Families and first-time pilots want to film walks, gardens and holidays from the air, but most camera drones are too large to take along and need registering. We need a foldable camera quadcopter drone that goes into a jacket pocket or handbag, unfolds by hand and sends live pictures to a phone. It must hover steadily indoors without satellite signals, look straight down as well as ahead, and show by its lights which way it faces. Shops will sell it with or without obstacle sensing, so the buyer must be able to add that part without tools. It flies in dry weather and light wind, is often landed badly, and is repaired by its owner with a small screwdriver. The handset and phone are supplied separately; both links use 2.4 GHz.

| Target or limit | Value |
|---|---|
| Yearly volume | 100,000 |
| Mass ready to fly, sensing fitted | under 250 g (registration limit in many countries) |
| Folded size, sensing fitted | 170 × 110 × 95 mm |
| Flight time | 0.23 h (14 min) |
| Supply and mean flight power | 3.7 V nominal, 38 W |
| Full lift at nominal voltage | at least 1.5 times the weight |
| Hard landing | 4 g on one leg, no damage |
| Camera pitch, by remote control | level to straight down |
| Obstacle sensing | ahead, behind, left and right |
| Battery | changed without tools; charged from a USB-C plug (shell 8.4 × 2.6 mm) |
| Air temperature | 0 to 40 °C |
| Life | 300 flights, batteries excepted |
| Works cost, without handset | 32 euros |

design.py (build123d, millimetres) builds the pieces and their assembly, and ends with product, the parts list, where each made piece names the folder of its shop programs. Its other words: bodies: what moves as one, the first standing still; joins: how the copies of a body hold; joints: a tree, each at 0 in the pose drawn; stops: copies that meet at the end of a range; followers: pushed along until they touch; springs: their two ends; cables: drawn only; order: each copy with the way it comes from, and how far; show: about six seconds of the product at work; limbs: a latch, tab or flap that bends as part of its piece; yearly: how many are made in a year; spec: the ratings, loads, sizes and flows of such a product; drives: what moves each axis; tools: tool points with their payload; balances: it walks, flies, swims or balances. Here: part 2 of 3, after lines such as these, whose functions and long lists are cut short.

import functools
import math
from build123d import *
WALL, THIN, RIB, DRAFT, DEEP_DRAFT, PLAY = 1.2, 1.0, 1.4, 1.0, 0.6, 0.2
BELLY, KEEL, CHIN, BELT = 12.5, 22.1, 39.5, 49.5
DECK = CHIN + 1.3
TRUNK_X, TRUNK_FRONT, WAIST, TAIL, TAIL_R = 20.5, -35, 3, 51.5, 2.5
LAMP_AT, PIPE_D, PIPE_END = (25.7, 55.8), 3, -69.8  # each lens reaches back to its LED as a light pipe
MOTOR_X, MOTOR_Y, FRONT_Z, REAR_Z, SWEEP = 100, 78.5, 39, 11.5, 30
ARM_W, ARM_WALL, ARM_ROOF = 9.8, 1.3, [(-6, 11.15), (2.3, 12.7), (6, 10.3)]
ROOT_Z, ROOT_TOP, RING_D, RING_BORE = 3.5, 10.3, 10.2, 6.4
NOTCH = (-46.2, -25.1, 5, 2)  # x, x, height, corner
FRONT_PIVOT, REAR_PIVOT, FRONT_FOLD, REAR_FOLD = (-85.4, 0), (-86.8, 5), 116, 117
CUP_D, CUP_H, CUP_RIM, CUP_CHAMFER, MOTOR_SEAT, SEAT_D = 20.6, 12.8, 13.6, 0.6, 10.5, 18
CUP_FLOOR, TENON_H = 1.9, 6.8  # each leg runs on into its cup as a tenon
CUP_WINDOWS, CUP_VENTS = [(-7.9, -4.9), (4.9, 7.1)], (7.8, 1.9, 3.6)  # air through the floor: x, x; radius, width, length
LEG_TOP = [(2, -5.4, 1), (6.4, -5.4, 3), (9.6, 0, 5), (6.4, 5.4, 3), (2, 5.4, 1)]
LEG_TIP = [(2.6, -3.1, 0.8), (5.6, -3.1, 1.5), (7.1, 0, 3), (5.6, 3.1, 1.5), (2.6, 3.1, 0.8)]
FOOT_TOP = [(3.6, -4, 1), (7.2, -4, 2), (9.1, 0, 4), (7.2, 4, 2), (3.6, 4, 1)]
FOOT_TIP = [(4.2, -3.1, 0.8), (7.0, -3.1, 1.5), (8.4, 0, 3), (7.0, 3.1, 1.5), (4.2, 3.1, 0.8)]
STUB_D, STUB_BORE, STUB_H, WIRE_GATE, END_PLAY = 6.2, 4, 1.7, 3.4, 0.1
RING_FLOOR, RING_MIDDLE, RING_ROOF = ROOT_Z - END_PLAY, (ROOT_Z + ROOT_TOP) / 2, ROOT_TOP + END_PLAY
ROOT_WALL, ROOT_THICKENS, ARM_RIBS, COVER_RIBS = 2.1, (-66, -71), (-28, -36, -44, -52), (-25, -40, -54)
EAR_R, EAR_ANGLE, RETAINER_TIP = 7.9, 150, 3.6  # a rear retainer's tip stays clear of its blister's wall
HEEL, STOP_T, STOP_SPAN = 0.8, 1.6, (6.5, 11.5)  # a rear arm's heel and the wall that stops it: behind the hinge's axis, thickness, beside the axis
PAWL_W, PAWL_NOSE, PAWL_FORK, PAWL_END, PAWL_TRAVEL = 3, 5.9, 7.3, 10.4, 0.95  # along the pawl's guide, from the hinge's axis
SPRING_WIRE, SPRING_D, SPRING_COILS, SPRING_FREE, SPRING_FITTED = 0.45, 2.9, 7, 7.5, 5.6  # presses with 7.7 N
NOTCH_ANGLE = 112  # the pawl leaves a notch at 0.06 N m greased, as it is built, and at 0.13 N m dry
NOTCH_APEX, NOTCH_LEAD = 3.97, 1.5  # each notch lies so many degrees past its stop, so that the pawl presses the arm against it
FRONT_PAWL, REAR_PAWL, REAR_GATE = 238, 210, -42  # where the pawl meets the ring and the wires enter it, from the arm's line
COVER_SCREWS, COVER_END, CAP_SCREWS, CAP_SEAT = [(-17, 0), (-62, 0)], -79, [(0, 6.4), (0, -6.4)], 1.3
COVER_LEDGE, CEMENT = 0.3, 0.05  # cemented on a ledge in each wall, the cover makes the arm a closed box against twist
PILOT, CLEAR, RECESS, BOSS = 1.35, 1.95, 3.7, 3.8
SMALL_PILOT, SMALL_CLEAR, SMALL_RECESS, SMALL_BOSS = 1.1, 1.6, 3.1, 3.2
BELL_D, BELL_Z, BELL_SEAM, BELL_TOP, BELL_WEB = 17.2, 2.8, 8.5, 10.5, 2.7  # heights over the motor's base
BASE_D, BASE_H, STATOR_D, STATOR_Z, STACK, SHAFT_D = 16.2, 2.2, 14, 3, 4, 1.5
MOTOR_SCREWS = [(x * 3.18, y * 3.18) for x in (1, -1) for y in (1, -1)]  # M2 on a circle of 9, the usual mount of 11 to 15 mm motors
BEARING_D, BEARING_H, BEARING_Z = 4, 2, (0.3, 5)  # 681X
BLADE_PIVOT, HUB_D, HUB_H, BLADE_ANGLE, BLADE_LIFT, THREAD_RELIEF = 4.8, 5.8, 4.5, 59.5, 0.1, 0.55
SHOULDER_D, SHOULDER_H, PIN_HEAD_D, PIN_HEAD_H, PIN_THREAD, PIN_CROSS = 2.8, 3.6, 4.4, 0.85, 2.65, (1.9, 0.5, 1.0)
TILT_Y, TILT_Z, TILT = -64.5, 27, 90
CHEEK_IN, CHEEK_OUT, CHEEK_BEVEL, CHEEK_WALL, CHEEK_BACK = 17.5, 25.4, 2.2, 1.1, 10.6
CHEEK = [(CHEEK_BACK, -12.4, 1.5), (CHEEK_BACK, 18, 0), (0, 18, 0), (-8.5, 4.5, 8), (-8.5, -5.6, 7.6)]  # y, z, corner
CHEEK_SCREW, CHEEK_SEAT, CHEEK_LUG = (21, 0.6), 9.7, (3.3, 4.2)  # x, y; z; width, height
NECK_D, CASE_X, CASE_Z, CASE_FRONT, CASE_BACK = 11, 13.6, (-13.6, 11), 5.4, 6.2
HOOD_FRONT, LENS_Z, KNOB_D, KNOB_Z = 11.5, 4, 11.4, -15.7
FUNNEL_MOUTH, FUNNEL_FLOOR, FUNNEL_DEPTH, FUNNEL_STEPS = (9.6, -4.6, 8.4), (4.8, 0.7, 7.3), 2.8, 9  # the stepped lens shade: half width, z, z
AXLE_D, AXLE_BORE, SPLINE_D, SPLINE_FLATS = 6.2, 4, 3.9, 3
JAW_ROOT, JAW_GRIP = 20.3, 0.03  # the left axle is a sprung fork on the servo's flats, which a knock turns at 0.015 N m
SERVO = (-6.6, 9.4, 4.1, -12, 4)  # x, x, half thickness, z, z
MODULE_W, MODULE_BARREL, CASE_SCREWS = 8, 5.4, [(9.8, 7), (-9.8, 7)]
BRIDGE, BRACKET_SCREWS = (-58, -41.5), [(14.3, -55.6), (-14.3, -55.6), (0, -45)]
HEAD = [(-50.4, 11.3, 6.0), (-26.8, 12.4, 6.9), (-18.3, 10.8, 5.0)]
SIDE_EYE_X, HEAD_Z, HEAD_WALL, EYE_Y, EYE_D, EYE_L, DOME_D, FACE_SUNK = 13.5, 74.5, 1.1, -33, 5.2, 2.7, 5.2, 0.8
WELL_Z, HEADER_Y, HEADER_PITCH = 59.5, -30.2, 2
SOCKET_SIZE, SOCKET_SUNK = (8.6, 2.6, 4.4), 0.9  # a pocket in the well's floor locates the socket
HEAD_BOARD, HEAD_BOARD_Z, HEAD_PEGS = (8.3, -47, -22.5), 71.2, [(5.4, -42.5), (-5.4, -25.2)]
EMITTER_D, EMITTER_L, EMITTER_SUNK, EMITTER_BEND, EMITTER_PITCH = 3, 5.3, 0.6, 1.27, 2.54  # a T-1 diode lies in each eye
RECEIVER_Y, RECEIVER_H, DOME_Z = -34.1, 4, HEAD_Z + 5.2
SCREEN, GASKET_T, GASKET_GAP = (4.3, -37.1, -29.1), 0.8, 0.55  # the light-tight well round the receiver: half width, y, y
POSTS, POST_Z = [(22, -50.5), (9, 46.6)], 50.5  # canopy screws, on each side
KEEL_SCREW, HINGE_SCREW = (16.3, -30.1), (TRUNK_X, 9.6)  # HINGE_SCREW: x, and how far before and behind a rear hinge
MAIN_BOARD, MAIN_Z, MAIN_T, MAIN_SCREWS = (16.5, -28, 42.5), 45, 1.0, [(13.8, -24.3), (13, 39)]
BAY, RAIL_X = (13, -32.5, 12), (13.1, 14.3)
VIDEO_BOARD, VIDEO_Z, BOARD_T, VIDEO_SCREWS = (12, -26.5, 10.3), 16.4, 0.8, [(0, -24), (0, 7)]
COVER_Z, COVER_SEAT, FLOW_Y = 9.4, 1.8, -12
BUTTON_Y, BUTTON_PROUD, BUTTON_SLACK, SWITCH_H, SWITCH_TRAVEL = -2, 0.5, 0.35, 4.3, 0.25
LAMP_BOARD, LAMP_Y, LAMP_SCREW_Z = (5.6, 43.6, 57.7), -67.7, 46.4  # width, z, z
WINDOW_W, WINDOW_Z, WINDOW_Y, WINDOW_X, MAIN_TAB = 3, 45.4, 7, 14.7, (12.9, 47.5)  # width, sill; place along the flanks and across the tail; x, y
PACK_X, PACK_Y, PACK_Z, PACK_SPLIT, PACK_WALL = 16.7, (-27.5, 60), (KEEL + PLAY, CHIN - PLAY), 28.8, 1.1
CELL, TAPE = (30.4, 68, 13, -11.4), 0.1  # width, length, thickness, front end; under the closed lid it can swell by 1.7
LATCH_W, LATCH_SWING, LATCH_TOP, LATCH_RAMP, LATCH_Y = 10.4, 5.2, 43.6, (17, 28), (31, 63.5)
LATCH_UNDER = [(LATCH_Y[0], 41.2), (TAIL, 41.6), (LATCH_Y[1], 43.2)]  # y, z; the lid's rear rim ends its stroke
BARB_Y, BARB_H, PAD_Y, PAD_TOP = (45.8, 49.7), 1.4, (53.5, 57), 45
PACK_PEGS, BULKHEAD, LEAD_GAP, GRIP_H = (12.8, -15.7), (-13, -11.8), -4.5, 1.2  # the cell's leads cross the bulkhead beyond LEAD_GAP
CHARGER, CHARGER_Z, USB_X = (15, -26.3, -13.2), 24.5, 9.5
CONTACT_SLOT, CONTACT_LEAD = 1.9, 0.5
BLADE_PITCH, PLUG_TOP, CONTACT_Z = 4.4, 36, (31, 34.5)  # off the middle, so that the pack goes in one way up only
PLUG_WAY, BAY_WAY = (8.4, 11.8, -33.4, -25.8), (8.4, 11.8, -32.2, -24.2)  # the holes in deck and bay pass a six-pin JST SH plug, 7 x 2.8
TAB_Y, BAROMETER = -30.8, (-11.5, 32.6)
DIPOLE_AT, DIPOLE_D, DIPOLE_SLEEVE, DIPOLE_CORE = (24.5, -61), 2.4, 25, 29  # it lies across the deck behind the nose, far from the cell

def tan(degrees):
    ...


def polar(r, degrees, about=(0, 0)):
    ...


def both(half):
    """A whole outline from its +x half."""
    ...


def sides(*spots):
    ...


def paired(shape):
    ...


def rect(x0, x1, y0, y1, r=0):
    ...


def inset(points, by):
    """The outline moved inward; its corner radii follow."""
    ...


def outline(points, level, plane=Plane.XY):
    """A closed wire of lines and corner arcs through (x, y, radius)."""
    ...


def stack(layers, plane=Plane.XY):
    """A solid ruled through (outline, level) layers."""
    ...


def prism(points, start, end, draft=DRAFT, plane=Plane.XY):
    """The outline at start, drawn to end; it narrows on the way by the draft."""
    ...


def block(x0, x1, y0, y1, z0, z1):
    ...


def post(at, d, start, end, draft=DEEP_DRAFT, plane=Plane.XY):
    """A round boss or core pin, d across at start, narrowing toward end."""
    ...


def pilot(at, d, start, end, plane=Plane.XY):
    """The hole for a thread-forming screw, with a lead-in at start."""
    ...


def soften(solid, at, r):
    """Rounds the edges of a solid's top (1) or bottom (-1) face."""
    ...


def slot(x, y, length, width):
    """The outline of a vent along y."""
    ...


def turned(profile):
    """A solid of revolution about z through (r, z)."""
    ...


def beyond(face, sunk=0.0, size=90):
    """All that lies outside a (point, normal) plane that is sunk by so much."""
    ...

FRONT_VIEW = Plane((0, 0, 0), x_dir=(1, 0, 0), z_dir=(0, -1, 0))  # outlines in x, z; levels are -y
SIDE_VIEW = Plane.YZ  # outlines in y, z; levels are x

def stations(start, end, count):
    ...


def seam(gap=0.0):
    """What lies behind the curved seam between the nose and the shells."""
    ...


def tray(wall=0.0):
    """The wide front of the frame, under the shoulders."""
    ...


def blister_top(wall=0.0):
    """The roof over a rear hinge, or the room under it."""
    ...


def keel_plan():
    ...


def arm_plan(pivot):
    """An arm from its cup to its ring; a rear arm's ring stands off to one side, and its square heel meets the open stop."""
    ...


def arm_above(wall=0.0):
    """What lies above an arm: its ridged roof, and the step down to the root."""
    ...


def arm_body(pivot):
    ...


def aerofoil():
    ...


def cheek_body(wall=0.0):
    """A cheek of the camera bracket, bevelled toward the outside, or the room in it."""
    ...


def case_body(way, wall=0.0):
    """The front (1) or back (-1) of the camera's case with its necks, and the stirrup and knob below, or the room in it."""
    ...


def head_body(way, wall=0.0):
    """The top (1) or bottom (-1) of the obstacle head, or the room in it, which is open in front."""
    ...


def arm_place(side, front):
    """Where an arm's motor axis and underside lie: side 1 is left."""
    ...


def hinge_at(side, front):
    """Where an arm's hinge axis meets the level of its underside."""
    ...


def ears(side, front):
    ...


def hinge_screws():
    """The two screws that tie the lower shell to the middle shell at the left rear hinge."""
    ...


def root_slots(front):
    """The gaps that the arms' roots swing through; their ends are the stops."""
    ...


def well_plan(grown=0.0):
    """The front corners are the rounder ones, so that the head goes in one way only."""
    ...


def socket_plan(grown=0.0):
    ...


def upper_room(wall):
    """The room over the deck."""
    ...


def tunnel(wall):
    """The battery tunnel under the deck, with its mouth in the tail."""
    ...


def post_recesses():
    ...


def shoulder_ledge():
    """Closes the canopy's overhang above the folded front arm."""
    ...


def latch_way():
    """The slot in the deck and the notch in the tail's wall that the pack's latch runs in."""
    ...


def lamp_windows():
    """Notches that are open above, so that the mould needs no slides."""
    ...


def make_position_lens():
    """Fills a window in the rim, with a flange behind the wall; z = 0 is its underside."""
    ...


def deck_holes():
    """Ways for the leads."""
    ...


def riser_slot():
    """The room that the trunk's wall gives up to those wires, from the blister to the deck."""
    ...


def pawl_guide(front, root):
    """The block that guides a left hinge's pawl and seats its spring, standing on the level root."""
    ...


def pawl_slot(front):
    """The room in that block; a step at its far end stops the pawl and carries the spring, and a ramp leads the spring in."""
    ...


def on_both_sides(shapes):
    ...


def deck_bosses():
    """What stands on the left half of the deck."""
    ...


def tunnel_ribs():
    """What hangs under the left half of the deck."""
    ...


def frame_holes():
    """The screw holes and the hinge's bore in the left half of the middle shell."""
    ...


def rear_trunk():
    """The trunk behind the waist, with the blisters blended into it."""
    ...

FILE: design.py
def make_frame():
    """The middle shell: the chin and deck, the battery tunnel, and the roofs of the rear hinges."""
    with BuildPart() as frame:
        add(tray() & seam(0.05))
        add(prism(both([(TRUNK_X, TRUNK_FRONT, 2.8), (TRUNK_X, WAIST + 1, 0)]), BELT, KEEL, DEEP_DRAFT) - block(-30, 30, WAIST, 10, 0, 60))
        add(rear_trunk())
        add(upper_room(WALL + 0.1) + tunnel(WALL) + paired(blister_top(WALL)), mode=Mode.SUBTRACT)
        add(root_slots(True) + paired(riser_slot()), mode=Mode.SUBTRACT)
        add(on_both_sides(shoulder_ledge() + deck_bosses() + tunnel_ribs()))
        add([post(at, BOSS + 0.2, DECK - 0.2, DECK + 3.6) for at in BRACKET_SCREWS])
        add(on_both_sides(frame_holes()) + post_recesses() + deck_holes() + [latch_way(), *lamp_windows()], mode=Mode.SUBTRACT)
        add([pilot(at, PILOT, CHIN, DECK + 3.7) for at in BRACKET_SCREWS], mode=Mode.SUBTRACT)
    return frame.part


def keel_room(wall):
    return prism(inset(keel_plan(), wall), KEEL, BELLY + wall, 1.5)


def bay(wall=0.0):
    """The video bay in the belly; its ceiling is the floor of the battery tunnel."""
    return prism(inset(rect(-BAY[0], *BAY, 1.5), -wall), BELLY + wall / 2 - 0.1, KEEL - WALL + wall, DRAFT)


def keel_recesses():
    hinges = [post(at, RECESS, BELLY - 0.1, BELLY + 1.3, 0) for at in sides(*hinge_screws())]
    return hinges + [post(at, RECESS + 0.2, BELLY - 0.1, KEEL - WALL) for at in sides(KEEL_SCREW)]


def heel_stop():
    """The wall between two screw bosses that the left rear arm's heel meets."""
    place = Location((*tuple(hinge_at(1, False))[:2], 0), (0, 0, SWEEP))
    face = (ROOT_Z + REAR_Z + ROOT_Z - BELLY - 1) * tan(DEEP_DRAFT) - HEEL
    return prism(rect(face - STOP_T, face, *STOP_SPAN), BELLY + 1, REAR_Z + ROOT_TOP - 0.1, DEEP_DRAFT).moved(place)


def make_keel():
    """The lower shell, with the seats of the rear hinges."""
    floor, seat, hinge = REAR_Z + RING_FLOOR, REAR_Z + RING_ROOF, tuple(hinge_at(1, False))
    with BuildPart() as keel:
        add(soften(prism(keel_plan(), KEEL, BELLY, 1.5), -1, 0.9))
        add([keel_room(WALL), *root_slots(False)], mode=Mode.SUBTRACT)
        left = [post(hinge, RING_D - 1.4, BELLY + 1, floor, 3), post(hinge, STUB_D, floor, floor + STUB_H, 0), post(KEEL_SCREW, RECESS + 2.8, BELLY + 1, KEEL)]
        left += [post(at, BOSS + 0.1, BELLY + 1, seat) for at in ears(1, False)] + [heel_stop()]
        left += [boss for at in hinge_screws() for boss in (post(at, RECESS + 2.2, BELLY + 1, floor - PLAY, 3), post(at, BOSS + 0.1, floor - PLAY, KEEL))]
        left.append(prism(rect(*RAIL_X, BAY[2], TAIL - 0.8), BELLY + 1, KEEL, DEEP_DRAFT))  # a rail for the battery
        add([bay(WALL), *on_both_sides([*left, pawl_guide(False, BELLY + 1)])])
        add(bay(), mode=Mode.SUBTRACT)
        add([post(at, BOSS + 0.2, KEEL - 1, VIDEO_Z + BOARD_T) for at in VIDEO_SCREWS])
        left = [post(hinge, STUB_BORE, floor + STUB_H + 0.1, BELLY + WALL), pawl_slot(False), post(POSTS[1], RECESS + 0.7, BELLY - 1, BELLY + 2, 0)]
        left += [post(at, CLEAR + 0.2, KEEL + 0.1, BELLY) for at in (*hinge_screws(), KEEL_SCREW)] + [pilot(at, PILOT, seat, seat - 6) for at in ears(1, False)]
        add(on_both_sides(left) + keel_recesses(), mode=Mode.SUBTRACT)
        add([pilot(at, PILOT, VIDEO_Z + BOARD_T, KEEL - 0.95) for at in VIDEO_SCREWS], mode=Mode.SUBTRACT)
        add([prism(slot(x, 29, 22, 1.4), BELLY - 1, BELLY + 2, 0) for x in stations(-9, 9, 7)], mode=Mode.SUBTRACT)
        add(paired(prism(rect(*BAY_WAY, 0.4), KEEL - 2, KEEL + 1, 0)), mode=Mode.SUBTRACT)
    return keel.part


def cover_recesses():
    return [post(at, RECESS + 0.1, COVER_Z - 0.1, VIDEO_Z - COVER_SEAT) for at in VIDEO_SCREWS]


def belly_tub(wall=0.0):
    return prism(inset(rect(-BAY[0], *BAY, 1.5), PLAY + wall), BELLY + 1.5, COVER_Z + wall, 2)


def make_belly_cover():
    with BuildPart() as cover:
        add(soften(belly_tub(), -1, 0.9))
        add(belly_tub(WALL), mode=Mode.SUBTRACT)
        add([post(at, RECESS + 2.3, COVER_Z + 1, VIDEO_Z) for at in VIDEO_SCREWS] + [post((0, FLOW_Y), 10.5, COVER_Z + 0.1, COVER_Z - 1, 40)])
        add(cover_recesses() + [post(at, CLEAR, COVER_Z, VIDEO_Z + 1, 0) for at in VIDEO_SCREWS], mode=Mode.SUBTRACT)
        add([post((0, FLOW_Y), 6, COVER_Z - 2, COVER_Z + 2, 0), prism(rect(-5.2, 5.2, BUTTON_Y - 2.7, BUTTON_Y + 2.7, 2.5), COVER_Z - 1, COVER_Z + 2, 0)],
            mode=Mode.SUBTRACT)
        add([prism(slot(x, y, 4.5, 1.3), COVER_Z - 1, COVER_Z + 2, 0) for x in (-10, -7.6, 7.6, 10) for y in stations(-26, 6.5, 6)], mode=Mode.SUBTRACT)
    return cover.part


def make_power_button():
    """Its flange lies on the inside of the belly cover, at z = 0, a little short of the switch."""
    with BuildPart() as button:
        with BuildSketch():
            RectangleRounded(12.4, 7.2, 3.3)
        extrude(amount=VIDEO_Z - SWITCH_H - BUTTON_SLACK - COVER_Z - WALL)
        add(soften(prism(rect(-5, 5, -2.5, 2.5, 2.3), 0, -WALL - BUTTON_PROUD, 2), -1, 0.4))
    return button.part


def make_retainer():
    """Keeps an arm's ring on its stub, and the pawl in its guide."""
    ear_x, ear_y = polar(EAR_R, EAR_ANGLE)
    with BuildPart() as retainer:
        add(prism([(RETAINER_TIP, -4.2, 3.6), (RETAINER_TIP, 4.2, 3.6), (ear_x - 1.9, ear_y + 2.2, 1.8), (ear_x - 1.9, -ear_y - 2.2, 1.8)], 0, WALL, 2))
        add(post((0, 0), STUB_D, 0, -STUB_H, 0))
        add([post((0, 0), STUB_BORE, -2, 2, 0), *(post((ear_x, y), CLEAR, -1, 2, 0) for y in (ear_y, -ear_y))], mode=Mode.SUBTRACT)
        chamfer(retainer.edges().filter_by(GeomType.CIRCLE).filter_by(lambda e: abs(e.radius - STUB_D / 2) < 0.01).sort_by(Axis.Z)[0], 0.3)
        fillet(retainer.edges().filter_by(GeomType.CIRCLE).filter_by(lambda e: abs(e.radius - STUB_BORE / 2) < 0.01), 0.5)  # spares the wires
    return retainer.part


def make_pawl():
    """A round nose for the ring's notches, and a fork round the spring."""
    r, high, gap = PAWL_W / 2, ROOT_TOP - RING_MIDDLE, SPRING_D / 2 + 0.1
    fork = [(0, -high), (PAWL_END, -high), (PAWL_END, -gap), (PAWL_FORK, -gap), (PAWL_FORK, gap), (PAWL_END, gap), (PAWL_END, high), (0, high)]
    with BuildPart() as pawl:
        add([post((PAWL_NOSE, 0), PAWL_W, -high, high, 0), block(PAWL_NOSE, PAWL_END, -r, r, -high, high)])
        add(stack([(inset(fork, (r + 0.5) * tan(DRAFT)), -r - 0.5), (fork, 0), (inset(fork, (r + 0.5) * tan(DRAFT)), r + 0.5)], FRONT_VIEW),
            mode=Mode.INTERSECT)
    return pawl.part


def make_pawl_spring():
    with BuildPart() as spring:
        with BuildSketch():
            Circle(SPRING_D / 2)
            Circle(SPRING_D / 2 - SPRING_WIRE, mode=Mode.SUBTRACT)
        extrude(amount=SPRING_FITTED)
    return spring.part


# ---------------------------------------------------------------- arms
def channel(pivot, wall=ARM_WALL):
    """The room in an arm, from the cup to the ring's bore."""
    way = REAR_GATE if pivot[1] else 0
    gate = [polar(r, way + math.degrees(math.atan2(s * WIRE_GATE / 2, d)), pivot) for d, s in ((0.5, -1), (7, -1), (7, 1), (0.5, 1))
            for r in [math.hypot(d, WIRE_GATE / 2)]]
    with BuildPart() as room:
        add(prism(inset(arm_plan(pivot), wall), 0, 14, DEEP_DRAFT))
        add([*arm_above(wall), post(pivot, RING_D - 1.4, -1, 15, -DEEP_DRAFT), post((0, 0), CUP_D - 0.4, MOTOR_SEAT - CUP_FLOOR, 15, 0)], mode=Mode.SUBTRACT)
        start, full = ROOT_THICKENS
        inner, thick = ARM_W / 2 - wall, ARM_W / 2 - wall * ROOT_WALL / ARM_WALL
        add([prism([(start, s * inner), (full, s * thick), (pivot[0], s * thick), (pivot[0], s * 6), (start, s * 6)], -1, 14, -DEEP_DRAFT) for s in (1, -1)],
            mode=Mode.SUBTRACT)
        add([prism(gate, 0, ROOT_TOP - wall - 0.2), post((0, 0), CUP_D - 2 * wall - 0.2, 0, MOTOR_SEAT - CUP_FLOOR + ARM_WALL - wall)])
    return room.part


def ring_notches(pivot, pawl, fold):
    """Two notches with round bottoms."""
    half = 1.6 * tan(NOTCH_ANGLE / 2)
    vee = prism([(NOTCH_APEX, 0, 1.3), (NOTCH_APEX + 1.6, -half), (NOTCH_APEX + 1.6, half)], ROOT_Z, ROOT_TOP, -DEEP_DRAFT)
    return [vee.moved(Pos(*pivot) * Rot(0, 0, a)) for a in (pawl + NOTCH_LEAD, pawl - fold - NOTCH_LEAD)]


def cover_plan(grown=0.0):
    """An arm's cover, seen from below: it reaches into a rebate in each wall."""
    half, slim = (ARM_W / 2 - wall + COVER_LEDGE - 2 * CEMENT for wall in (ARM_WALL, ROOT_WALL))
    edge = [(ARM_WALL + 0.05 - CUP_D / 2, half, 0.5), (ROOT_THICKENS[0], half, 0), (ROOT_THICKENS[1], slim, 0), (COVER_END, slim, 0.5)]
    return inset([*edge, *((x, -y, r) for x, y, r in reversed(edge))], -grown)


def cup_air_ways():
    """Let air up through the floor of a cup, the motor's base and its windings; the inner window passes the wires too."""
    r, wide, long = CUP_VENTS
    ways = [prism(rect(x0, x1, -1.9, 1.9, 0.6), MOTOR_SEAT - 2.5, MOTOR_SEAT + 0.5, 0) for x0, x1 in CUP_WINDOWS]
    return ways + [prism(slot(r, 0, long, wide), MOTOR_SEAT - 2.5, MOTOR_SEAT + 0.5, 0).rotate(Axis.Z, a) for a in range(45, 360, 90)]


@functools.cache
def arm(pivot, pawl, fold):
    """An arm: a channel that is open below, with the motor cup at one end and the hinge ring at the other."""
    with BuildPart() as body:
        add(arm_body(pivot))
        add([channel(pivot), post((0, 0), SEAT_D, MOTOR_SEAT, CUP_RIM + 1, -DRAFT)], mode=Mode.SUBTRACT)
        add([*ring_notches(pivot, pawl, fold), prism(cover_plan(CEMENT), NOTCH[2] + WALL, -1, -DEEP_DRAFT)], mode=Mode.SUBTRACT)
        add([prism(rect(7.4, 9.3, y - 0.55, y + 0.55), TENON_H + 0.05, MOTOR_SEAT - 1, -DEEP_DRAFT) for y in (-1.5, 1.5)])  # the tenon bears on these
        seat, strip = CAP_SEAT + THIN, NOTCH[2] + WALL
        add([post(at, SMALL_BOSS, strip, 11.5, -DEEP_DRAFT) for at in COVER_SCREWS] + [post(at, SMALL_BOSS, seat, MOTOR_SEAT - 1, -DEEP_DRAFT)
                                                                                       for at in CAP_SCREWS])
        add([prism(rect(-0.55, 0.55, *sorted((y, y * 1.48))), seat, MOTOR_SEAT - 1, -DEEP_DRAFT) for _, y in CAP_SCREWS])
        add([prism(rect(x - 0.5, x + 0.5, -ARM_W / 2 + 0.6, ARM_W / 2 - 0.6), 9.2, 13, -DRAFT) - arm_above(ARM_WALL / 2)[0] for x in ARM_RIBS])
        add([pilot(at, SMALL_PILOT, strip, strip + 4.6) for at in COVER_SCREWS] + [pilot(at, SMALL_PILOT, seat, seat + 6) for at in CAP_SCREWS],
            mode=Mode.SUBTRACT)
        add([post(at, 2.25, MOTOR_SEAT - 2.5, MOTOR_SEAT + 1, 0) for at in MOTOR_SCREWS] + [post((0, 0), 3.8, MOTOR_SEAT - 2.5, MOTOR_SEAT + 1, 0)],
            mode=Mode.SUBTRACT)
        add([*cup_air_ways(), ring_bore(pivot)], mode=Mode.SUBTRACT)
    return body.part


def ring_bore(pivot):
    r = RING_BORE / 2
    return turned([(0, ROOT_Z - 1), (r + 0.3, ROOT_Z - 1), (r + 0.3, ROOT_Z), (r, ROOT_Z + 0.3), (r - 0.03, RING_MIDDLE), (r, ROOT_TOP - 0.3),
                   (r + 0.3, ROOT_TOP), (0, ROOT_TOP)]).moved(Pos(*pivot))


def make_arm_cover():
    """The strip that closes an arm's channel at the height of the notch; its flange closes the cup."""
    (cup, half, _), z = cover_plan()[0], NOTCH[2]
    with BuildPart() as cover:
        add(prism(cover_plan(), z + WALL, z, 0))
        add(prism(rect(cup - 1.4, cup - 0.02, 0.01 - half, half - 0.01, 0.5), z, 0.1, DEEP_DRAFT))
        add([prism(rect(x - 0.5, x + 0.5, -0.8, half - 0.6), z + WALL, z + 2.6, 2) for x in COVER_RIBS])  # keep the wires to one side
        add([post(at, SMALL_CLEAR, 0, 8, 0) for at in COVER_SCREWS], mode=Mode.SUBTRACT)
    return cover.part


def mirrored(shape, about=Plane.XZ):
    with BuildPart() as other_hand:
        add(shape)
        mirror(about=about, mode=Mode.REPLACE)
    return other_hand.part


def make_left_front_arm():
    return arm(FRONT_PIVOT, FRONT_PAWL, FRONT_FOLD)


def make_right_front_arm():
    return mirrored(make_left_front_arm())


def make_right_rear_arm():
    return arm(REAR_PIVOT, REAR_PAWL, REAR_FOLD)


def make_left_rear_arm():
    return mirrored(make_right_rear_arm())


def cap_recesses():
    return [post(at, SMALL_RECESS, -0.1, CAP_SEAT, 0) for at in CAP_SCREWS]


def leg_core(top, tip, length, wall=THIN):
    return stack([(inset(top, wall + 0.17), TENON_H + 0.1), (inset(top, wall + 0.26), 0), (inset(tip, wall + 0.05), wall * 2.2 - length)])


def cup_cap(top, tip, length):
    """The cap that closes a motor cup from below, with a hollow leg on it."""
    with BuildPart() as cap:
        add(soften(stack([(top, 0), (tip, -length)]), -1, 0.6))
        add(beyond(((tip[0][0] + 1.6, 0, -length), (tan(20), 0, -1)), size=20), mode=Mode.SUBTRACT)
        add([post((0, 0), CUP_D - 2 * ARM_WALL - 0.5, 0, WALL, 2), *(post(at, SMALL_RECESS + 1.9, THIN - 0.1, CAP_SEAT + THIN, 3) for at in CAP_SCREWS)])
        add(prism(inset(top, 0.08), 0, TENON_H, DEEP_DRAFT))
        add([leg_core(top, tip, length), *cap_recesses(), *(post(at, SMALL_CLEAR, 0, 3, 0) for at in CAP_SCREWS)], mode=Mode.SUBTRACT)
        add([prism(slot(x, 0, long, 1.2), -1, 2, 0) for x, long in ((-6, 5), (-3.6, 7), (-1.2, 5))], mode=Mode.SUBTRACT)  # air for the motor
    return cap.part


def make_front_leg():
    return cup_cap(LEG_TOP, LEG_TIP, FRONT_Z)


def make_rear_foot():
    return cup_cap(FOOT_TOP, FOOT_TIP, REAR_Z)


# ---------------------------------------------------------------- rotors
@functools.cache
def make_cw_blade():
    bore, floor = (SHOULDER_D + 0.15) / 2, SHOULDER_H - PLAY
    with BuildPart() as blade:
        add(aerofoil())
        add(turned([(0, 0), (HUB_D / 2, 0), (HUB_D / 2 + 0.03, HUB_H / 2), (HUB_D / 2, HUB_H), (0, HUB_H)]))
        add(turned([(0, 0), (bore, 0), (bore, floor), (PIN_HEAD_D / 2 + 0.12, floor), (PIN_HEAD_D / 2 + 0.14, HUB_H), (0, HUB_H)]), mode=Mode.SUBTRACT)
    return blade.part


def make_ccw_blade():
    return mirrored(make_cw_blade())


def make_blade_screw():
    """A shouldered M2 screw with a cross recess: it seats on the bell and leaves the blade free."""
    long, wide, deep = PIN_CROSS
    top = SHOULDER_H + PIN_HEAD_H
    with BuildPart() as screw:
        with BuildSketch(Plane.XZ):
            Polygon((0, -PIN_THREAD), (0.8, -PIN_THREAD), (1, 0.2 - PIN_THREAD), (1, -0.4), (0.87, -0.4), (0.87, 0), (SHOULDER_D / 2, 0),
                    (SHOULDER_D / 2, SHOULDER_H),
                    (PIN_HEAD_D / 2, SHOULDER_H), (PIN_HEAD_D / 2, top - 0.15), (PIN_HEAD_D / 2 - 0.15, top), (0, top), align=None)
        revolve(axis=Axis.Z)
        with BuildSketch(Plane.XY.offset(top)):
            Rectangle(long, wide)
            Rectangle(wide, long)
        extrude(amount=-deep, mode=Mode.SUBTRACT)
    return screw.part


def make_motor_base():
    with BuildPart() as base:
        add([post((0, 0), BASE_D, 0, BASE_H, 0), post((0, 0), 5.2, 0, STATOR_Z + STACK, 0)])
        add([post((0, 0), 3, 0, 9, 0), post((0, 0), BEARING_D, 0, BEARING_Z[0] + BEARING_H, 0), post((0, 0), BEARING_D, BEARING_Z[1], 9, 0)],
            mode=Mode.SUBTRACT)
        add([post(at, 2, 0, BASE_H, 0) for at in MOTOR_SCREWS], mode=Mode.SUBTRACT)
        with PolarLocations(6.3, 4):
            Box(2.8, 3.8, 2 * BASE_H, mode=Mode.SUBTRACT)
    return base.part


def make_motor_stator():
    """Nine wound teeth."""
    with BuildPart() as stator:
        with BuildSketch(Plane.XY.offset(STATOR_Z)):
            Circle(STATOR_D / 2)
            Circle(STATOR_D / 2 - 0.7, mode=Mode.SUBTRACT)
            with PolarLocations(STATOR_D / 2, 9, 20):
                Rectangle(3, 0.9, mode=Mode.SUBTRACT)
            Circle(3.5)
            Circle(2.6, mode=Mode.SUBTRACT)
            with PolarLocations(4.9, 9):
                Rectangle(3.2, 1.2)
        extrude(amount=STACK)
        with Locations((0, 0, STATOR_Z + STACK / 2)), PolarLocations(4.85, 9):
            Box(2.3, 2.5, STACK + 1)
    return stator.part


def make_motor_bearing():
    with BuildPart() as bearing:
        add(turned([(SHAFT_D / 2 + 0.01, 0), (1.1, 0), (1.1, 0.15), (1.65, 0.15), (1.65, 0), (BEARING_D / 2, 0), (BEARING_D / 2, BEARING_H), (1.65, BEARING_H),
                    (1.65, BEARING_H - 0.15), (1.1, BEARING_H - 0.15), (1.1, BEARING_H), (SHAFT_D / 2 + 0.01, BEARING_H)]))
    return bearing.part


def make_motor_bell():
    """The bell with its twelve magnets, its shaft and the shaft's clip."""
    r, under = BELL_D / 2, BELL_TOP - BELL_WEB
    with BuildPart() as bell:
        add(turned([(0, -0.6), (SHAFT_D / 2, -0.6), (SHAFT_D / 2, -0.05), (1.3, -0.05), (1.3, 0.25), (SHAFT_D / 2, 0.25),
                    (SHAFT_D / 2, STATOR_Z + STACK + 0.05), (1.1, STATOR_Z + STACK + 0.05),
                    (1.1, under), (r - 0.6, under), (r - 0.6, BELL_Z), (r, BELL_Z), (r, BELL_SEAM - 0.1), (r - 0.1, BELL_SEAM), (r, BELL_SEAM + 0.1),
                    (r, BELL_TOP - 0.25), (r - 0.25, BELL_TOP), (0, BELL_TOP)]))
        with Locations((0, 0, STATOR_Z + STACK / 2)), PolarLocations(r - 0.9, 12):
            Box(0.95, 3, STACK + 0.3)
        add([hole for at in sides((BLADE_PIVOT, 0)) for hole in (post(at, 2, under, BELL_TOP, 0), post(at, 2.15, BELL_TOP - THREAD_RELIEF, BELL_TOP, 0))],
            mode=Mode.SUBTRACT)
    return bell.part

# ---------------------------------------------------------------- camera, about its tilt axis
def shade_outline(share):
    """One step of the lens shade, from its mouth (0) to its floor (1)."""
    x, z0, z1 = (a + (b - a) * share for a, b in zip(FUNNEL_MOUTH, FUNNEL_FLOOR))
    return both([(0.8 * x, z0, 0.3), (1.08 * x, LENS_Z - 0.6, 0.7 * (z1 - z0)), (0.92 * x, z1, 0.3)])


def shade_back(wall):
    return stack([(inset(shade_outline(0), -wall), HOOD_FRONT - 0.4), (inset(shade_outline(1), -wall), HOOD_FRONT - FUNNEL_DEPTH - wall)], FRONT_VIEW)


def axle_holes():
    return paired(post((0, 0), AXLE_D + 0.25, CASE_X, 20, 0, SIDE_VIEW))


def case_half(way):
    """A half of the camera's case, with the ribs that hold the servo and the bearings for the axles."""
    x0, x1, half, z0, z1 = SERVO
    with BuildPart() as case:
        add(case_body(way))
        add(case_body(way, WALL), mode=Mode.SUBTRACT)
        ribs = [rect(x - 0.55, x + 0.55, CASE_Z[0], z1 + 1.3) for x in (-4.8, 4.8)] + [rect(x0 - 1.25, x0 - 0.15, CASE_Z[0], -7)]
        inner = [prism(rib, 0, way * HOOD_FRONT, -DEEP_DRAFT, FRONT_VIEW)
                 for rib in ribs] + [post(at, SMALL_BOSS + 0.3, 0, way * HOOD_FRONT, -DEEP_DRAFT, FRONT_VIEW) for at in CASE_SCREWS]
        add([shape & case_body(way, WALL / 2) for shape in inner])
        add(prism(rect(x0 - 0.1, x1 + 0.1, z0 - 0.1, z1 + 0.1), way * (half + 0.05), -way, -DEEP_DRAFT, FRONT_VIEW), mode=Mode.SUBTRACT)
        add(axle_holes(), mode=Mode.SUBTRACT)
        add([pilot(at, SMALL_PILOT, 0, 4.6, FRONT_VIEW) if way > 0 else post(at, SMALL_CLEAR + 0.1, -CASE_BACK - 1, 1, 0.5, FRONT_VIEW) for at in CASE_SCREWS],
            mode=Mode.SUBTRACT)
    return case.part


def make_camera_front():
    with BuildPart() as front:
        add(case_half(1))
        add(shade_back(WALL))
        for step in range(FUNNEL_STEPS):
            add(prism(shade_outline(step / (FUNNEL_STEPS - 1)), HOOD_FRONT - FUNNEL_DEPTH * (step + 1) / FUNNEL_STEPS, HOOD_FRONT + 0.1, -3, FRONT_VIEW),
                mode=Mode.SUBTRACT)
        add(post((0, LENS_Z), MODULE_BARREL + 0.2, 6, 10, 0, FRONT_VIEW), mode=Mode.SUBTRACT)
    return front.part


def make_camera_back():
    return case_half(-1)


def make_camera_module():
    seat = HOOD_FRONT - FUNNEL_DEPTH - WALL
    with BuildPart() as module:
        add(prism(rect(-MODULE_W / 2, MODULE_W / 2, LENS_Z - MODULE_W / 2, LENS_Z + MODULE_W / 2, 0.5), SERVO[2] + 0.3, seat, 0, FRONT_VIEW))
        add(post((0, LENS_Z), MODULE_BARREL, seat, seat + 1.5, 0, FRONT_VIEW))
        add(post((0, LENS_Z), 4.2, seat + 1.55, seat + 1, 60, FRONT_VIEW), mode=Mode.SUBTRACT)
        add(Solid.make_sphere(1.6).moved(Pos(0, -seat + 0.15, LENS_Z)))
    return module.part


def make_servo_case():
    x0, x1, half, z0, z1 = SERVO
    with BuildPart() as case:
        add(prism(rect(-half, half, z0, z1, 0.6), x0, x1, 0, SIDE_VIEW))
        add(post((0, 0), 2.5, x1 - 3, x1, 0, SIDE_VIEW), mode=Mode.SUBTRACT)
    return case.part


def make_servo_output():
    """A shaft with two flats above a collar."""
    start, end = SERVO[1] + 0.2, SERVO[1] + 3.4
    with BuildPart() as output:
        add(post((0, 0), SPLINE_D, start, end, 0, SIDE_VIEW) & block(start, end, -SPLINE_FLATS / 2, SPLINE_FLATS / 2, -3, 3))
        add([post((0, 0), 2.45, SERVO[1] - 2.9, start, 0, SIDE_VIEW), post((0, 0), 5, start, start + 0.35, 0, SIDE_VIEW)])
    return output.part


def cheek(axle_end):
    """A cheek with the axle that the camera turns on, and the lug for its screw."""
    top, y, (wide, high) = CHIN - TILT_Z - 0.05, CHEEK_SCREW[1], CHEEK_LUG
    with BuildPart() as shell:
        add(cheek_body())
        add([cheek_body(CHEEK_WALL), beyond(((CHEEK_IN, 0, top), (tan(DRAFT), 0, 1)))], mode=Mode.SUBTRACT)
        r, root = AXLE_D / 2, CHEEK_OUT - 1
        add(turned([(0, axle_end), (r - 0.4, axle_end), (r - 0.06, axle_end + 0.4), (r + 0.07, root), (0, root)]).rotate(Axis.Y, 90))
        lug = prism(rect(y - wide / 2, y + wide / 2, CHEEK_SEAT - high, CHEEK_SEAT - 0.03), CHEEK_IN + 1.6, CHEEK_OUT, -DEEP_DRAFT, SIDE_VIEW)
        add(lug & cheek_body(CHEEK_WALL / 2))
        add(pilot(CHEEK_SCREW, SMALL_PILOT, CHEEK_SEAT, CHEEK_SEAT - 3.3), mode=Mode.SUBTRACT)
    return shell.part


def make_left_cheek():
    """Its axle is a fork that grips the flats of the servo's output, and springs over them before the gears strip."""
    end, half = SERVO[1] + 0.6, SPLINE_FLATS / 2 - JAW_GRIP
    gap = [(rect(-w, w, -4, 4), x) for x, w in ((end - 0.1, half + 0.5), (end + 0.4, half), (end + 2.9, half), (JAW_ROOT, half - 0.09))]
    with BuildPart() as left:
        add(cheek(end))
        add([stack(gap, SIDE_VIEW), post((0, 0), 2.6, JAW_ROOT - 0.1, CHEEK_OUT - CHEEK_WALL - 0.3, DEEP_DRAFT, SIDE_VIEW)], mode=Mode.SUBTRACT)
    return left.part


def make_right_cheek():
    """Its axle is hollow and slit for the camera's leads."""
    end = CASE_X - 0.6
    with BuildPart() as right:
        add(cheek(end))
        add([post((0, 0), AXLE_BORE + 0.1, end - 0.1, CHEEK_OUT - CHEEK_WALL - 0.3, DEEP_DRAFT, SIDE_VIEW),
             prism(rect(0, 5, -1.5, 1.5), end - 0.1, CHEEK_OUT - CHEEK_WALL - 0.3, DEEP_DRAFT, SIDE_VIEW)], mode=Mode.SUBTRACT)
        mirror(about=Plane.YZ, mode=Mode.REPLACE)
    return right.part


def bracket_inside():
    """The plane of the inner face of the bracket's left wall."""
    return (CHEEK_IN, 0, CHIN - TILT_Z), (-1, 0, -tan(DEEP_DRAFT))


def bracket_ear():
    """Reaches into the left cheek, and is screwed down on its lug."""
    x, y = CHEEK_SCREW
    return block(CHEEK_IN + 1, x + 1.8, y - 2, y + 2, CHEEK_SEAT, CHEEK_SEAT + WALL)


def make_camera_bracket():
    """A fork under the chin; its two walls close the cheeks."""
    top, (y0, y1) = CHIN - TILT_Z, (y - TILT_Y for y in BRIDGE)
    edge = CHEEK_BACK - CHEEK_WALL - 0.05
    wall = prism(inset(CHEEK, CHEEK_WALL + 0.05), CHEEK_IN, CHEEK_IN + 1.4, 0, SIDE_VIEW).cut(beyond(bracket_inside()), block(0, 30, -20, 20, top, 30))
    with BuildPart() as bracket:
        add(paired(wall - post((0, 0), AXLE_D + 0.3, 10, 25, 0, SIDE_VIEW)))
        add(prism(both([(CASE_X + 0.5, y0, 0.5), (CASE_X + 0.5, -1.8, 1), (CHEEK_IN + 0.5, -1.8, 0), (CHEEK_IN + 0.5, edge, 0), (CHEEK_IN - 0.3, edge, 0),
                        (14.5, y1, 3)]), top, top - 1.4, 0))
        add(paired(bracket_ear() - post(CHEEK_SCREW, SMALL_CLEAR, CHEEK_SEAT - 1, top, 0)))
        add([post((x, y - TILT_Y), CLEAR, top - 2, top + 1, 0) for x, y in BRACKET_SCREWS], mode=Mode.SUBTRACT)
    return bracket.part


# ---------------------------------------------------------------- obstacle head
def eye_holes():
    return [post((EYE_Y, HEAD_Z), EYE_D + 0.1, -15, 15, 0, SIDE_VIEW), post((0, HEAD_Z), EYE_D + 0.1, 16, 21, 0, FRONT_VIEW)]


def head_half(way):
    """The top (1) or bottom (-1) of the head's shell, with the seats of its eyes and the stop for its face."""
    face_back = HEAD[0][0] + FACE_SUNK + HEAD_WALL
    board = HEAD_BOARD_Z + BOARD_T * (way > 0)
    with BuildPart() as shell:
        add(head_body(way))
        add([head_body(way, HEAD_WALL), *eye_holes()], mode=Mode.SUBTRACT)
        add(prism(rect(-4, 4, face_back, face_back + THIN), HEAD_Z + way * 5.4, HEAD_Z + way * 3.9, 0))
        add([post(at, 3.5, board, HEAD_Z + way * 5.8, -DEEP_DRAFT) for at in HEAD_PEGS])
    return shell.part


def screen_plan(grown=0.0):
    return inset(rect(-SCREEN[0], *SCREEN, 0.6), -grown)


def make_head_top():
    """A well hangs from its roof and shuts the receiver off from the emitters."""
    rim = HEAD_BOARD_Z + BOARD_T + GASKET_GAP
    with BuildPart() as top:
        add(head_half(1))
        screen = prism(screen_plan(1.05), rim, HEAD_Z + 8, -DEEP_DRAFT) - prism(screen_plan(), rim, HEAD_Z + 8, DEEP_DRAFT)
        add(screen & head_body(1, HEAD_WALL / 2) + (screen & block(-9, 9, -45, -20, rim, HEAD_Z + 1)))
        add([post((0, EYE_Y), DOME_D + 0.1, HEAD_Z + 4, HEAD_Z + 8, 0), post((0, EYE_Y), DOME_D + 0.5, HEAD_Z + 6.25, HEAD_Z + 8, -40)], mode=Mode.SUBTRACT)
        add([post(at, 1.6, HEAD_BOARD_Z, HEAD_Z + 2) for at in HEAD_PEGS], mode=Mode.SUBTRACT)
    return top.part


def stem(wall=0.0):
    return prism(well_plan(-wall), WELL_Z, HEAD_Z - 5.9 + wall, -DEEP_DRAFT)


def make_head_bottom():
    with BuildPart() as bottom:
        add([head_half(-1), stem()])
        add(stem(HEAD_WALL), mode=Mode.SUBTRACT)
        add([post(at, 1.45, HEAD_BOARD_Z, HEAD_BOARD_Z + 2.3, 0) for at in HEAD_PEGS])
    return bottom.part


def make_head_face():
    y, half, high = HEAD[0]
    with BuildPart() as face:
        with BuildSketch(FRONT_VIEW.offset(-y - FACE_SUNK)), Locations((0, HEAD_Z)):
            SlotOverall(2 * (half - HEAD_WALL), 2 * (high - HEAD_WALL))
            Circle(EYE_D / 2 + 0.05, mode=Mode.SUBTRACT)
        extrude(amount=-HEAD_WALL)
    return face.part


def make_eye():
    """The opaque barrel round an infrared emitter; z = 0 is its outer end."""
    r, bore = EYE_D / 2, EMITTER_D / 2 + 0.06
    with BuildPart() as eye:
        add(turned([(bore + 0.2, 0), (r - 0.2, 0), (r, -0.2), (r, -EYE_L), (bore + 0.3, -EYE_L), (bore, 0.3 - EYE_L), (bore, -0.2)]))
    return eye.part


def make_dome():
    """An opal dome that scatters the echoes from all sides into a light pipe, down to the receiver; z = 0 is its rim."""
    r, end = DOME_D / 2, HEAD_BOARD_Z + BOARD_T + RECEIVER_H + 0.5 - DOME_Z
    with BuildPart() as dome:
        with BuildSketch(Plane.XZ):
            with BuildLine():
                Polyline((r, 1.2), (r, 0), (1.6, 0), (1.4, end), (0, end), (0, 2.7), (0.3, 2.7))
                RadiusArc((0.3, 2.7), (r, 1.2), 2.8)
            make_face()
        revolve(axis=Axis.Z)
    return dome.part


def make_emitter():
    """A 3 mm diode that shines along x, its tip on the origin, its leads bent down into the board."""
    r, bend, drop = EMITTER_D / 2, -EMITTER_L - EMITTER_BEND, HEAD_BOARD_Z - 0.6 - HEAD_Z
    with BuildPart() as emitter:
        with BuildSketch():
            with BuildLine():
                Polyline((0, 0), (-EMITTER_L, 0), (-EMITTER_L, r + 0.4), (1 - EMITTER_L, r + 0.4), (1 - EMITTER_L, r), (-r, r))
                RadiusArc((-r, r), (0, 0), r)
            make_face()
        revolve(axis=Axis.X)
        for y in (-EMITTER_PITCH / 2, EMITTER_PITCH / 2):
            add([block(bend, 0.1 - EMITTER_L, y - 0.25, y + 0.25, -0.25, 0.25), block(bend - 0.25, bend + 0.25, y - 0.25, y + 0.25, drop, 0.25)])
    return emitter.part


def make_gasket():
    """Seals the receiver's well on the board; z = 0 is its underside."""
    with BuildPart() as gasket:
        add(prism(screen_plan(1.1), 0, GASKET_T, 0))
        add(prism(screen_plan(), 0, GASKET_T, 0), mode=Mode.SUBTRACT)
    return gasket.part


# The outer end of each eye, with x along its beam
EYES = {"ahead": Pos(0, HEAD[0][0] - 0.3, HEAD_Z) * Rot(0, 0, -90), "astern": Pos(0, HEAD[2][0] + 1.1, HEAD_Z) * Rot(0, 0, 90),
        "left": Pos(SIDE_EYE_X, EYE_Y, HEAD_Z), "right": Pos(-SIDE_EYE_X, EYE_Y, HEAD_Z) * Rot(0, 0, 180)}
EMITTER_PINS = {way: [tuple((eye * Pos(-EMITTER_SUNK - EMITTER_L - EMITTER_BEND, side * EMITTER_PITCH / 2)).position)[:2] for side in (-1, 1)]
                for way, eye in EYES.items()}
HEADER_PINS = [(HEADER_PITCH * (k - 1.5), HEADER_Y) for k in range(4)]


def make_head_plug():
    with BuildPart() as plug:
        add(block(-4, 4, HEADER_Y - 1, HEADER_Y + 1, HEAD_BOARD_Z - 2, HEAD_BOARD_Z))
        add([post(at, 0.55, WELL_Z - SOCKET_SUNK + 1, HEAD_BOARD_Z + 1.8, 0) for at in HEADER_PINS])
    return plug.part


def make_head_socket():
    floor = WELL_Z - SOCKET_SUNK
    top = floor + SOCKET_SIZE[2]
    with BuildPart() as socket:
        add(prism(socket_plan(), floor, top, 0))
        add([post(at, 0.5, floor - 2.6, floor, 0) for at in HEADER_PINS])
        add([hole for at in HEADER_PINS for hole in (post(at, 0.53, floor + 0.6, top, 0), post(at, 1.3, top, top - 0.45, 45))], mode=Mode.SUBTRACT)
    return socket.part


# ---------------------------------------------------------------- battery pack
def pack_half(end, wall=0.0):
    """The pack's case from its split to its top or bottom, or the room in it."""
    plan = both([(PACK_X, PACK_Y[0], 2), (PACK_X, PACK_Y[1], 4)])
    return prism(inset(plan, wall), PACK_SPLIT, end + math.copysign(wall, PACK_SPLIT - end), DEEP_DRAFT)


def usb_port():
    """The opening for a USB-C plug's shell, 8.4 x 2.6."""
    return prism(rect(USB_X - 4.6, USB_X + 4.6, CHARGER_Z + BOARD_T - 0.1, PACK_SPLIT + 3, 1), -PACK_Y[0] - 1.5, -PACK_Y[0] + 1, 0, FRONT_VIEW)


def make_pack_tray():
    """A bulkhead parts the cell from the charger, whose board lies on ribs and two pegs; a lip under the tail gives the finger a grip."""
    floor, half, (y0, y1) = PACK_Z[0] + 0.5, PACK_X - PACK_WALL, BULKHEAD
    with BuildPart() as pack:
        add(soften(pack_half(PACK_Z[0]), -1, 0.7))
        add([pack_half(PACK_Z[0], PACK_WALL), usb_port()], mode=Mode.SUBTRACT)
        add([prism(rect(-half - 0.3, half + 0.3, y0, y1), floor, PACK_SPLIT, 0.5),
             prism(rect(LEAD_GAP, half - 0.2, y0, y1), floor, PACK_Z[1] - PACK_WALL - 0.2, 0.5)])
        add([prism(rect(x - 0.55, x + 0.55, PACK_Y[0] + 0.6, CHARGER[1] + 1.2), floor, CHARGER_Z, 0) for x in (-13.6, -8.7, -4.4, 0, USB_X)])
        add([post(at, d, floor, top) for at in sides(PACK_PEGS) for d, top in ((3, CHARGER_Z), (1.65, CHARGER_Z + BOARD_T + 2))])
        for x in (-10, 10):  # these stop the cell, and lead the lid on
            add(prism(rect(x - 0.7, x + 0.7, CELL[3] + CELL[1] + 0.3, PACK_Y[1] - 0.6), floor, PACK_SPLIT, DEEP_DRAFT))
            add(prism(rect(x - 0.6, x + 0.6, CELL[3] + CELL[1] + 0.4, PACK_Y[1] - PACK_WALL - 0.05), PACK_SPLIT, PACK_SPLIT + 2, DRAFT))
        add(prism(rect(-11, 11, PACK_Y[1] - 2.2, PACK_Y[1] - 1, 0.4), floor, PACK_Z[0] - GRIP_H, 3))
    return pack.part


def contact_slots():
    """The ways in for the plug's blades, with a chamfered mouth."""
    y, half = PACK_Y[0], CONTACT_SLOT / 2
    mouth = [(half + CONTACT_LEAD, y - 1), (half + CONTACT_LEAD, y), (half, y + CONTACT_LEAD), (half, y + 1.5)]
    return [prism(both(mouth), PACK_SPLIT - 0.1, CONTACT_Z[1] + 0.7, DEEP_DRAFT).moved(Pos(x, 0)) for x in (-BLADE_PITCH / 2, BLADE_PITCH / 2)]


def latch_room(wall=0.0):
    """The hollow in the ramp that carries the latch."""
    (y0, y1), top, half = LATCH_RAMP, PACK_Z[1], LATCH_W / 2 - WALL + wall
    roof = beyond(((0, y0, top), (0, (top - LATCH_TOP) / (y1 - y0), 1)), WALL - wall)
    return prism(rect(-half, half, y0, LATCH_Y[0] - 2 + wall), top - PACK_WALL - 0.5, LATCH_TOP - 1.5 + wall, DRAFT) - roof


def latch_gap():
    """The room between the lid and the latch, as an outline in y and z."""
    return [(LATCH_Y[0], PACK_Z[1] + 0.35), (LATCH_Y[1] + 1, PACK_Z[1]), (LATCH_Y[1] + 1, LATCH_UNDER[-1][1] + 0.1), *reversed(LATCH_UNDER)]


def make_pack_lid():
    """It closes the cell in. The latch above it is a tongue with a barb and a ribbed thumb pad."""
    top, half, (barb_front, barb_back) = PACK_Z[1], LATCH_W / 2, BARB_Y
    back = [(LATCH_RAMP[0], top - 0.3), (PACK_Y[1] - 0.8, top - 0.3), (PACK_Y[1] - 0.8, top + 1), (LATCH_Y[1], top + 1), (LATCH_Y[1], PAD_TOP, 0.6),
            (PAD_Y[1], PAD_TOP, 3), (PAD_Y[0], LATCH_TOP, 3), (barb_back, LATCH_TOP), (barb_back, LATCH_TOP + BARB_H), (barb_back - 0.7, LATCH_TOP + BARB_H),
            (barb_front, LATCH_TOP), (LATCH_RAMP[1], LATCH_TOP, 3), (LATCH_RAMP[0], top)]
    with BuildPart() as lid:
        add(soften(pack_half(top), 1, 0.7))
        latch = prism(back, -6, 6, 0, SIDE_VIEW) & prism(rect(-half, half, 0, 70), top - 0.3, PAD_TOP + 1, DEEP_DRAFT)
        add(latch - prism(latch_gap(), -6, 6, 0, SIDE_VIEW))
        add([prism(rect(1 - half, half - 1, y - 0.5, y + 0.5), PAD_TOP - 0.2, PAD_TOP + 0.4, 15) for y in stations(PAD_Y[1] + 1.4, LATCH_Y[1] - 1.3, 3)])
        add([pack_half(top, PACK_WALL), latch_room(), *contact_slots()], mode=Mode.SUBTRACT)
        add([post(at, 3.3, CHARGER_Z + BOARD_T, top - 0.5, -0.5) for at in sides(PACK_PEGS)])  # they hold the charger down on its pegs
        add([pilot(at, 1.6, CHARGER_Z + BOARD_T, PACK_SPLIT + 3) for at in sides(PACK_PEGS)], mode=Mode.SUBTRACT)
    return lid.part


def make_cell():
    width, length, thick, front = CELL
    with BuildPart() as cell:
        with Locations((0, front + length / 2, PACK_Z[0] + PACK_WALL + TAPE + thick / 2)):
            Box(width, length, thick)
        fillet(cell.edges().filter_by(Axis.Y), 2)
        add(prism(rect(-10, 10, front + 5, front + length - 5), PACK_Z[0] + PACK_WALL, PACK_Z[0] + PACK_WALL + TAPE, 0))  # its double-sided tape
    return cell.part


def contact_blades(*sections):
    """Both blades of the battery connector, or their slots, through (y, thickness, how much higher) sections."""
    return [stack([(rect(x - t / 2, x + t / 2, CONTACT_Z[0] - more, CONTACT_Z[1] + more), -y) for y, t, more in sections], FRONT_VIEW)
            for x in (-BLADE_PITCH / 2, BLADE_PITCH / 2)]


def make_pack_socket():
    face = PACK_Y[0] + 1.3
    with BuildPart() as socket:
        add(block(-4, 4, face, PACK_Y[0] + 7, CHARGER_Z + BOARD_T, CONTACT_Z[1] + 1.5))
        add(contact_blades((face, 1.8, 0.5), (face + 0.7, 0.88, 0.25), (face + 4.4, 0.88, 0.25)), mode=Mode.SUBTRACT)
    return socket.part


def make_battery_plug():
    """Two pointed blades in a flanged block."""
    blades = contact_blades((PACK_Y[0] - 1, 0.8, 0), (PACK_Y[0] + 4.7, 0.8, 0), (PACK_Y[0] + 5.5, 0.25, -0.4))
    with BuildPart() as plug:
        add([block(-6.8, 6.8, -33.2, -29.3, KEEL + 0.05, PLUG_TOP), block(-4.9, 4.9, -30, PACK_Y[0] - 0.1, KEEL + 0.05, PLUG_TOP), *blades])
        add([block(x - 0.4, x + 0.4, TAB_Y - 1, TAB_Y + 1, CHIN - 5, CHIN - 1) for x in (-BLADE_PITCH / 2, BLADE_PITCH / 2)])
    return plug.part


# ---------------------------------------------------------------- boards, bare, with their undersides on z = 0
def board(plan, thickness, holes):
    with BuildPart() as bare:
        with BuildSketch():
            add(Face(outline(plan, 0)))
            for at, d in holes:
                with Locations(at):
                    Circle(d / 2, mode=Mode.SUBTRACT)
        extrude(amount=thickness, dir=(0, 0, 1))
    return bare.part


MAIN_PLAN, MAIN_HOLES = rect(-MAIN_BOARD[0], *MAIN_BOARD, 2), [(at, 2) for at in sides(*MAIN_SCREWS)]
MAIN_PLAN[2:3] = [(MAIN_BOARD[0], MAIN_TAB[1], 1), (*MAIN_TAB, 1), (MAIN_TAB[0], MAIN_BOARD[2], 1)]  # a tab carries the tail lamp's LED
VIDEO_PLAN, VIDEO_HOLES = rect(-VIDEO_BOARD[0], *VIDEO_BOARD, 0.7), [(at, 2) for at in VIDEO_SCREWS]
HEAD_PLAN, HEAD_HOLES = rect(-HEAD_BOARD[0], *HEAD_BOARD, 1.5), [(at, 1.6) for at in HEAD_PEGS]
LAMP_PLAN, LAMP_HOLES = rect(-LAMP_BOARD[0] / 2, LAMP_BOARD[0] / 2, *LAMP_BOARD[1:], 1.2), [((0, LAMP_SCREW_Z), SMALL_CLEAR)]
CHARGER_PLAN, CHARGER_HOLES = rect(-CHARGER[0], *CHARGER, 1), [(at, 1.7) for at in sides(PACK_PEGS)]


def make_main_board():
    return board(MAIN_PLAN, MAIN_T, MAIN_HOLES)


def make_video_board():
    return board(VIDEO_PLAN, BOARD_T, VIDEO_HOLES)


def make_head_board():
    return board(HEAD_PLAN, BOARD_T, HEAD_HOLES + [(at, 0.8) for at in HEADER_PINS] + [(at, 0.9) for pins in EMITTER_PINS.values() for at in pins])


def make_lamp_board():
    return board(LAMP_PLAN, BOARD_T, LAMP_HOLES)


def make_charger_board():
    return board(CHARGER_PLAN, BOARD_T, CHARGER_HOLES)


# ---------------------------------------------------------------- small bought parts
def make_flow_camera():
    """Looks down; z = 0 is its back."""
    with BuildPart() as camera:
        add([prism(rect(-4, 4, -4, 4, 0.5), 0, -3.6, 0), post((0, 0), 5.4, -3.6, -6.4, 0)])
        add(post((0, 0), 3.6, -6.45, -5.9, 60), mode=Mode.SUBTRACT)
    return camera.part


def make_aerial():
    """A quarter-wave wire, bent forward over the main board."""
    with BuildPart() as aerial:
        with BuildLine(Plane.YZ) as path:
            FilletPolyline((0, 0), (0, 7), (-25, 7), radius=2.5)
        with BuildSketch():
            Circle(0.4)
        sweep(path=path.line)
    return aerial.part


def make_dipole():
    """A brass sleeve and the bare core of its coaxial lead, a quarter wave each, lying along -x."""
    axis = (0, DIPOLE_D / 2)
    with BuildPart() as dipole:
        add([post(axis, DIPOLE_D, 0, -DIPOLE_SLEEVE, 0, SIDE_VIEW), post(axis, 0.7, -DIPOLE_SLEEVE, -DIPOLE_SLEEVE - DIPOLE_CORE, 0, SIDE_VIEW)])
    return dipole.part


def make_barometer_foam():
    with BuildPart() as foam:
        Box(4.2, 5, 3, align=(Align.CENTER, Align.CENTER, Align.MIN))
        Box(3, 3.2, 1.3, align=(Align.CENTER, Align.CENTER, Align.MIN), mode=Mode.SUBTRACT)
    return foam.part


def make_switch_body():
    """A 6 x 6 tactile switch that hangs under its board."""
    with BuildPart() as body:
        add([block(-3, 3, -3, 3, -3.5, 0), *(block(-4.5, 4.5, y - 0.35, y + 0.35, -0.3, 0) for y in (-2.25, 2.25))])
        add(post((0, 0), 3.6, -3.5, -2, 0), mode=Mode.SUBTRACT)
    return body.part


def make_switch_plunger():
    with BuildPart() as plunger:
        add(post((0, 0), 3.5, -SWITCH_H, -2 - SWITCH_TRAVEL, 0))
    return plunger.part


def pan_screw(d, length, head, high, point):
    """A cross-recessed pan-head screw; z = 0 is under its head."""
    with BuildPart() as screw:
        add(turned([(0, -length), (0.15 if point > 0.5 else d / 2 - point, -length), (d / 2, point - length), (d / 2, 0), (head / 2, 0),
                    (head / 2, 0.55 * high), (0.33 * head, high), (0, high)]))
        with Locations((0, 0, high)):
            Box(0.55 * head, 0.13 * head, high, mode=Mode.SUBTRACT)
            Box(0.13 * head, 0.55 * head, high, mode=Mode.SUBTRACT)
    return screw.part


def make_shell_screw(length=5):
    return pan_screw(1.7, length, 3.2, 1.41, 1.36)


def make_small_screw(length=4):
    return pan_screw(1.4, length, 2.7, 1.16, 1.12)


def make_motor_screw():
    return pan_screw(2, 4, 4, 1.6, 0.24)


# ---------------------------------------------------------------- the aircraft
CORNERS = {"left front": (1, True), "right front": (-1, True), "left rear": (1, False), "right rear": (-1, False)}
CLOCKWISE = [c for c in CORNERS.values() if (c[0] > 0) == c[1]]
ANTICLOCKWISE = [c for c in CORNERS.values() if c not in CLOCKWISE]
UP, DOWN, AHEAD, ASTERN, LEFT, RIGHT = [0, 0, 1], [0, 0, -1], [0, -1, 0], [0, 1, 0], [1, 0, 0], [-1, 0, 0]
CAMERA = Pos(0, TILT_Y, TILT_Z)
FROM_BELOW, FROM_BEHIND = Rot(180, 0, 0), Rot(-90, 0, 0)
LAMP_X = LAMP_AT[0]

if __name__ == "__main__":
    motor_seats = [arm_place(*c) * Pos(0, 0, MOTOR_SEAT) for c in CORNERS.values()]
    base, stator, bearing, bell, retainer = make_motor_base(), make_motor_stator(), make_motor_bearing(), make_motor_bell(), make_retainer()
    leg, foot, cw_blade, ccw_blade, blade_screw = make_front_leg(), make_rear_foot(), make_cw_blade(), make_ccw_blade(), make_blade_screw()
    eye, lamp_board, arm_cover, emitter, pawl, spring = make_eye(), make_lamp_board(), make_arm_cover(), make_emitter(), make_pawl(), make_pawl_spring()
    shell_screw, cover_screw, hinge_screw = make_shell_screw(), make_shell_screw(6), make_shell_screw(14)
    small_screw, case_screw, motor_screw = make_small_screw(), make_small_screw(10), make_motor_screw()
    position_lens = make_position_lens()
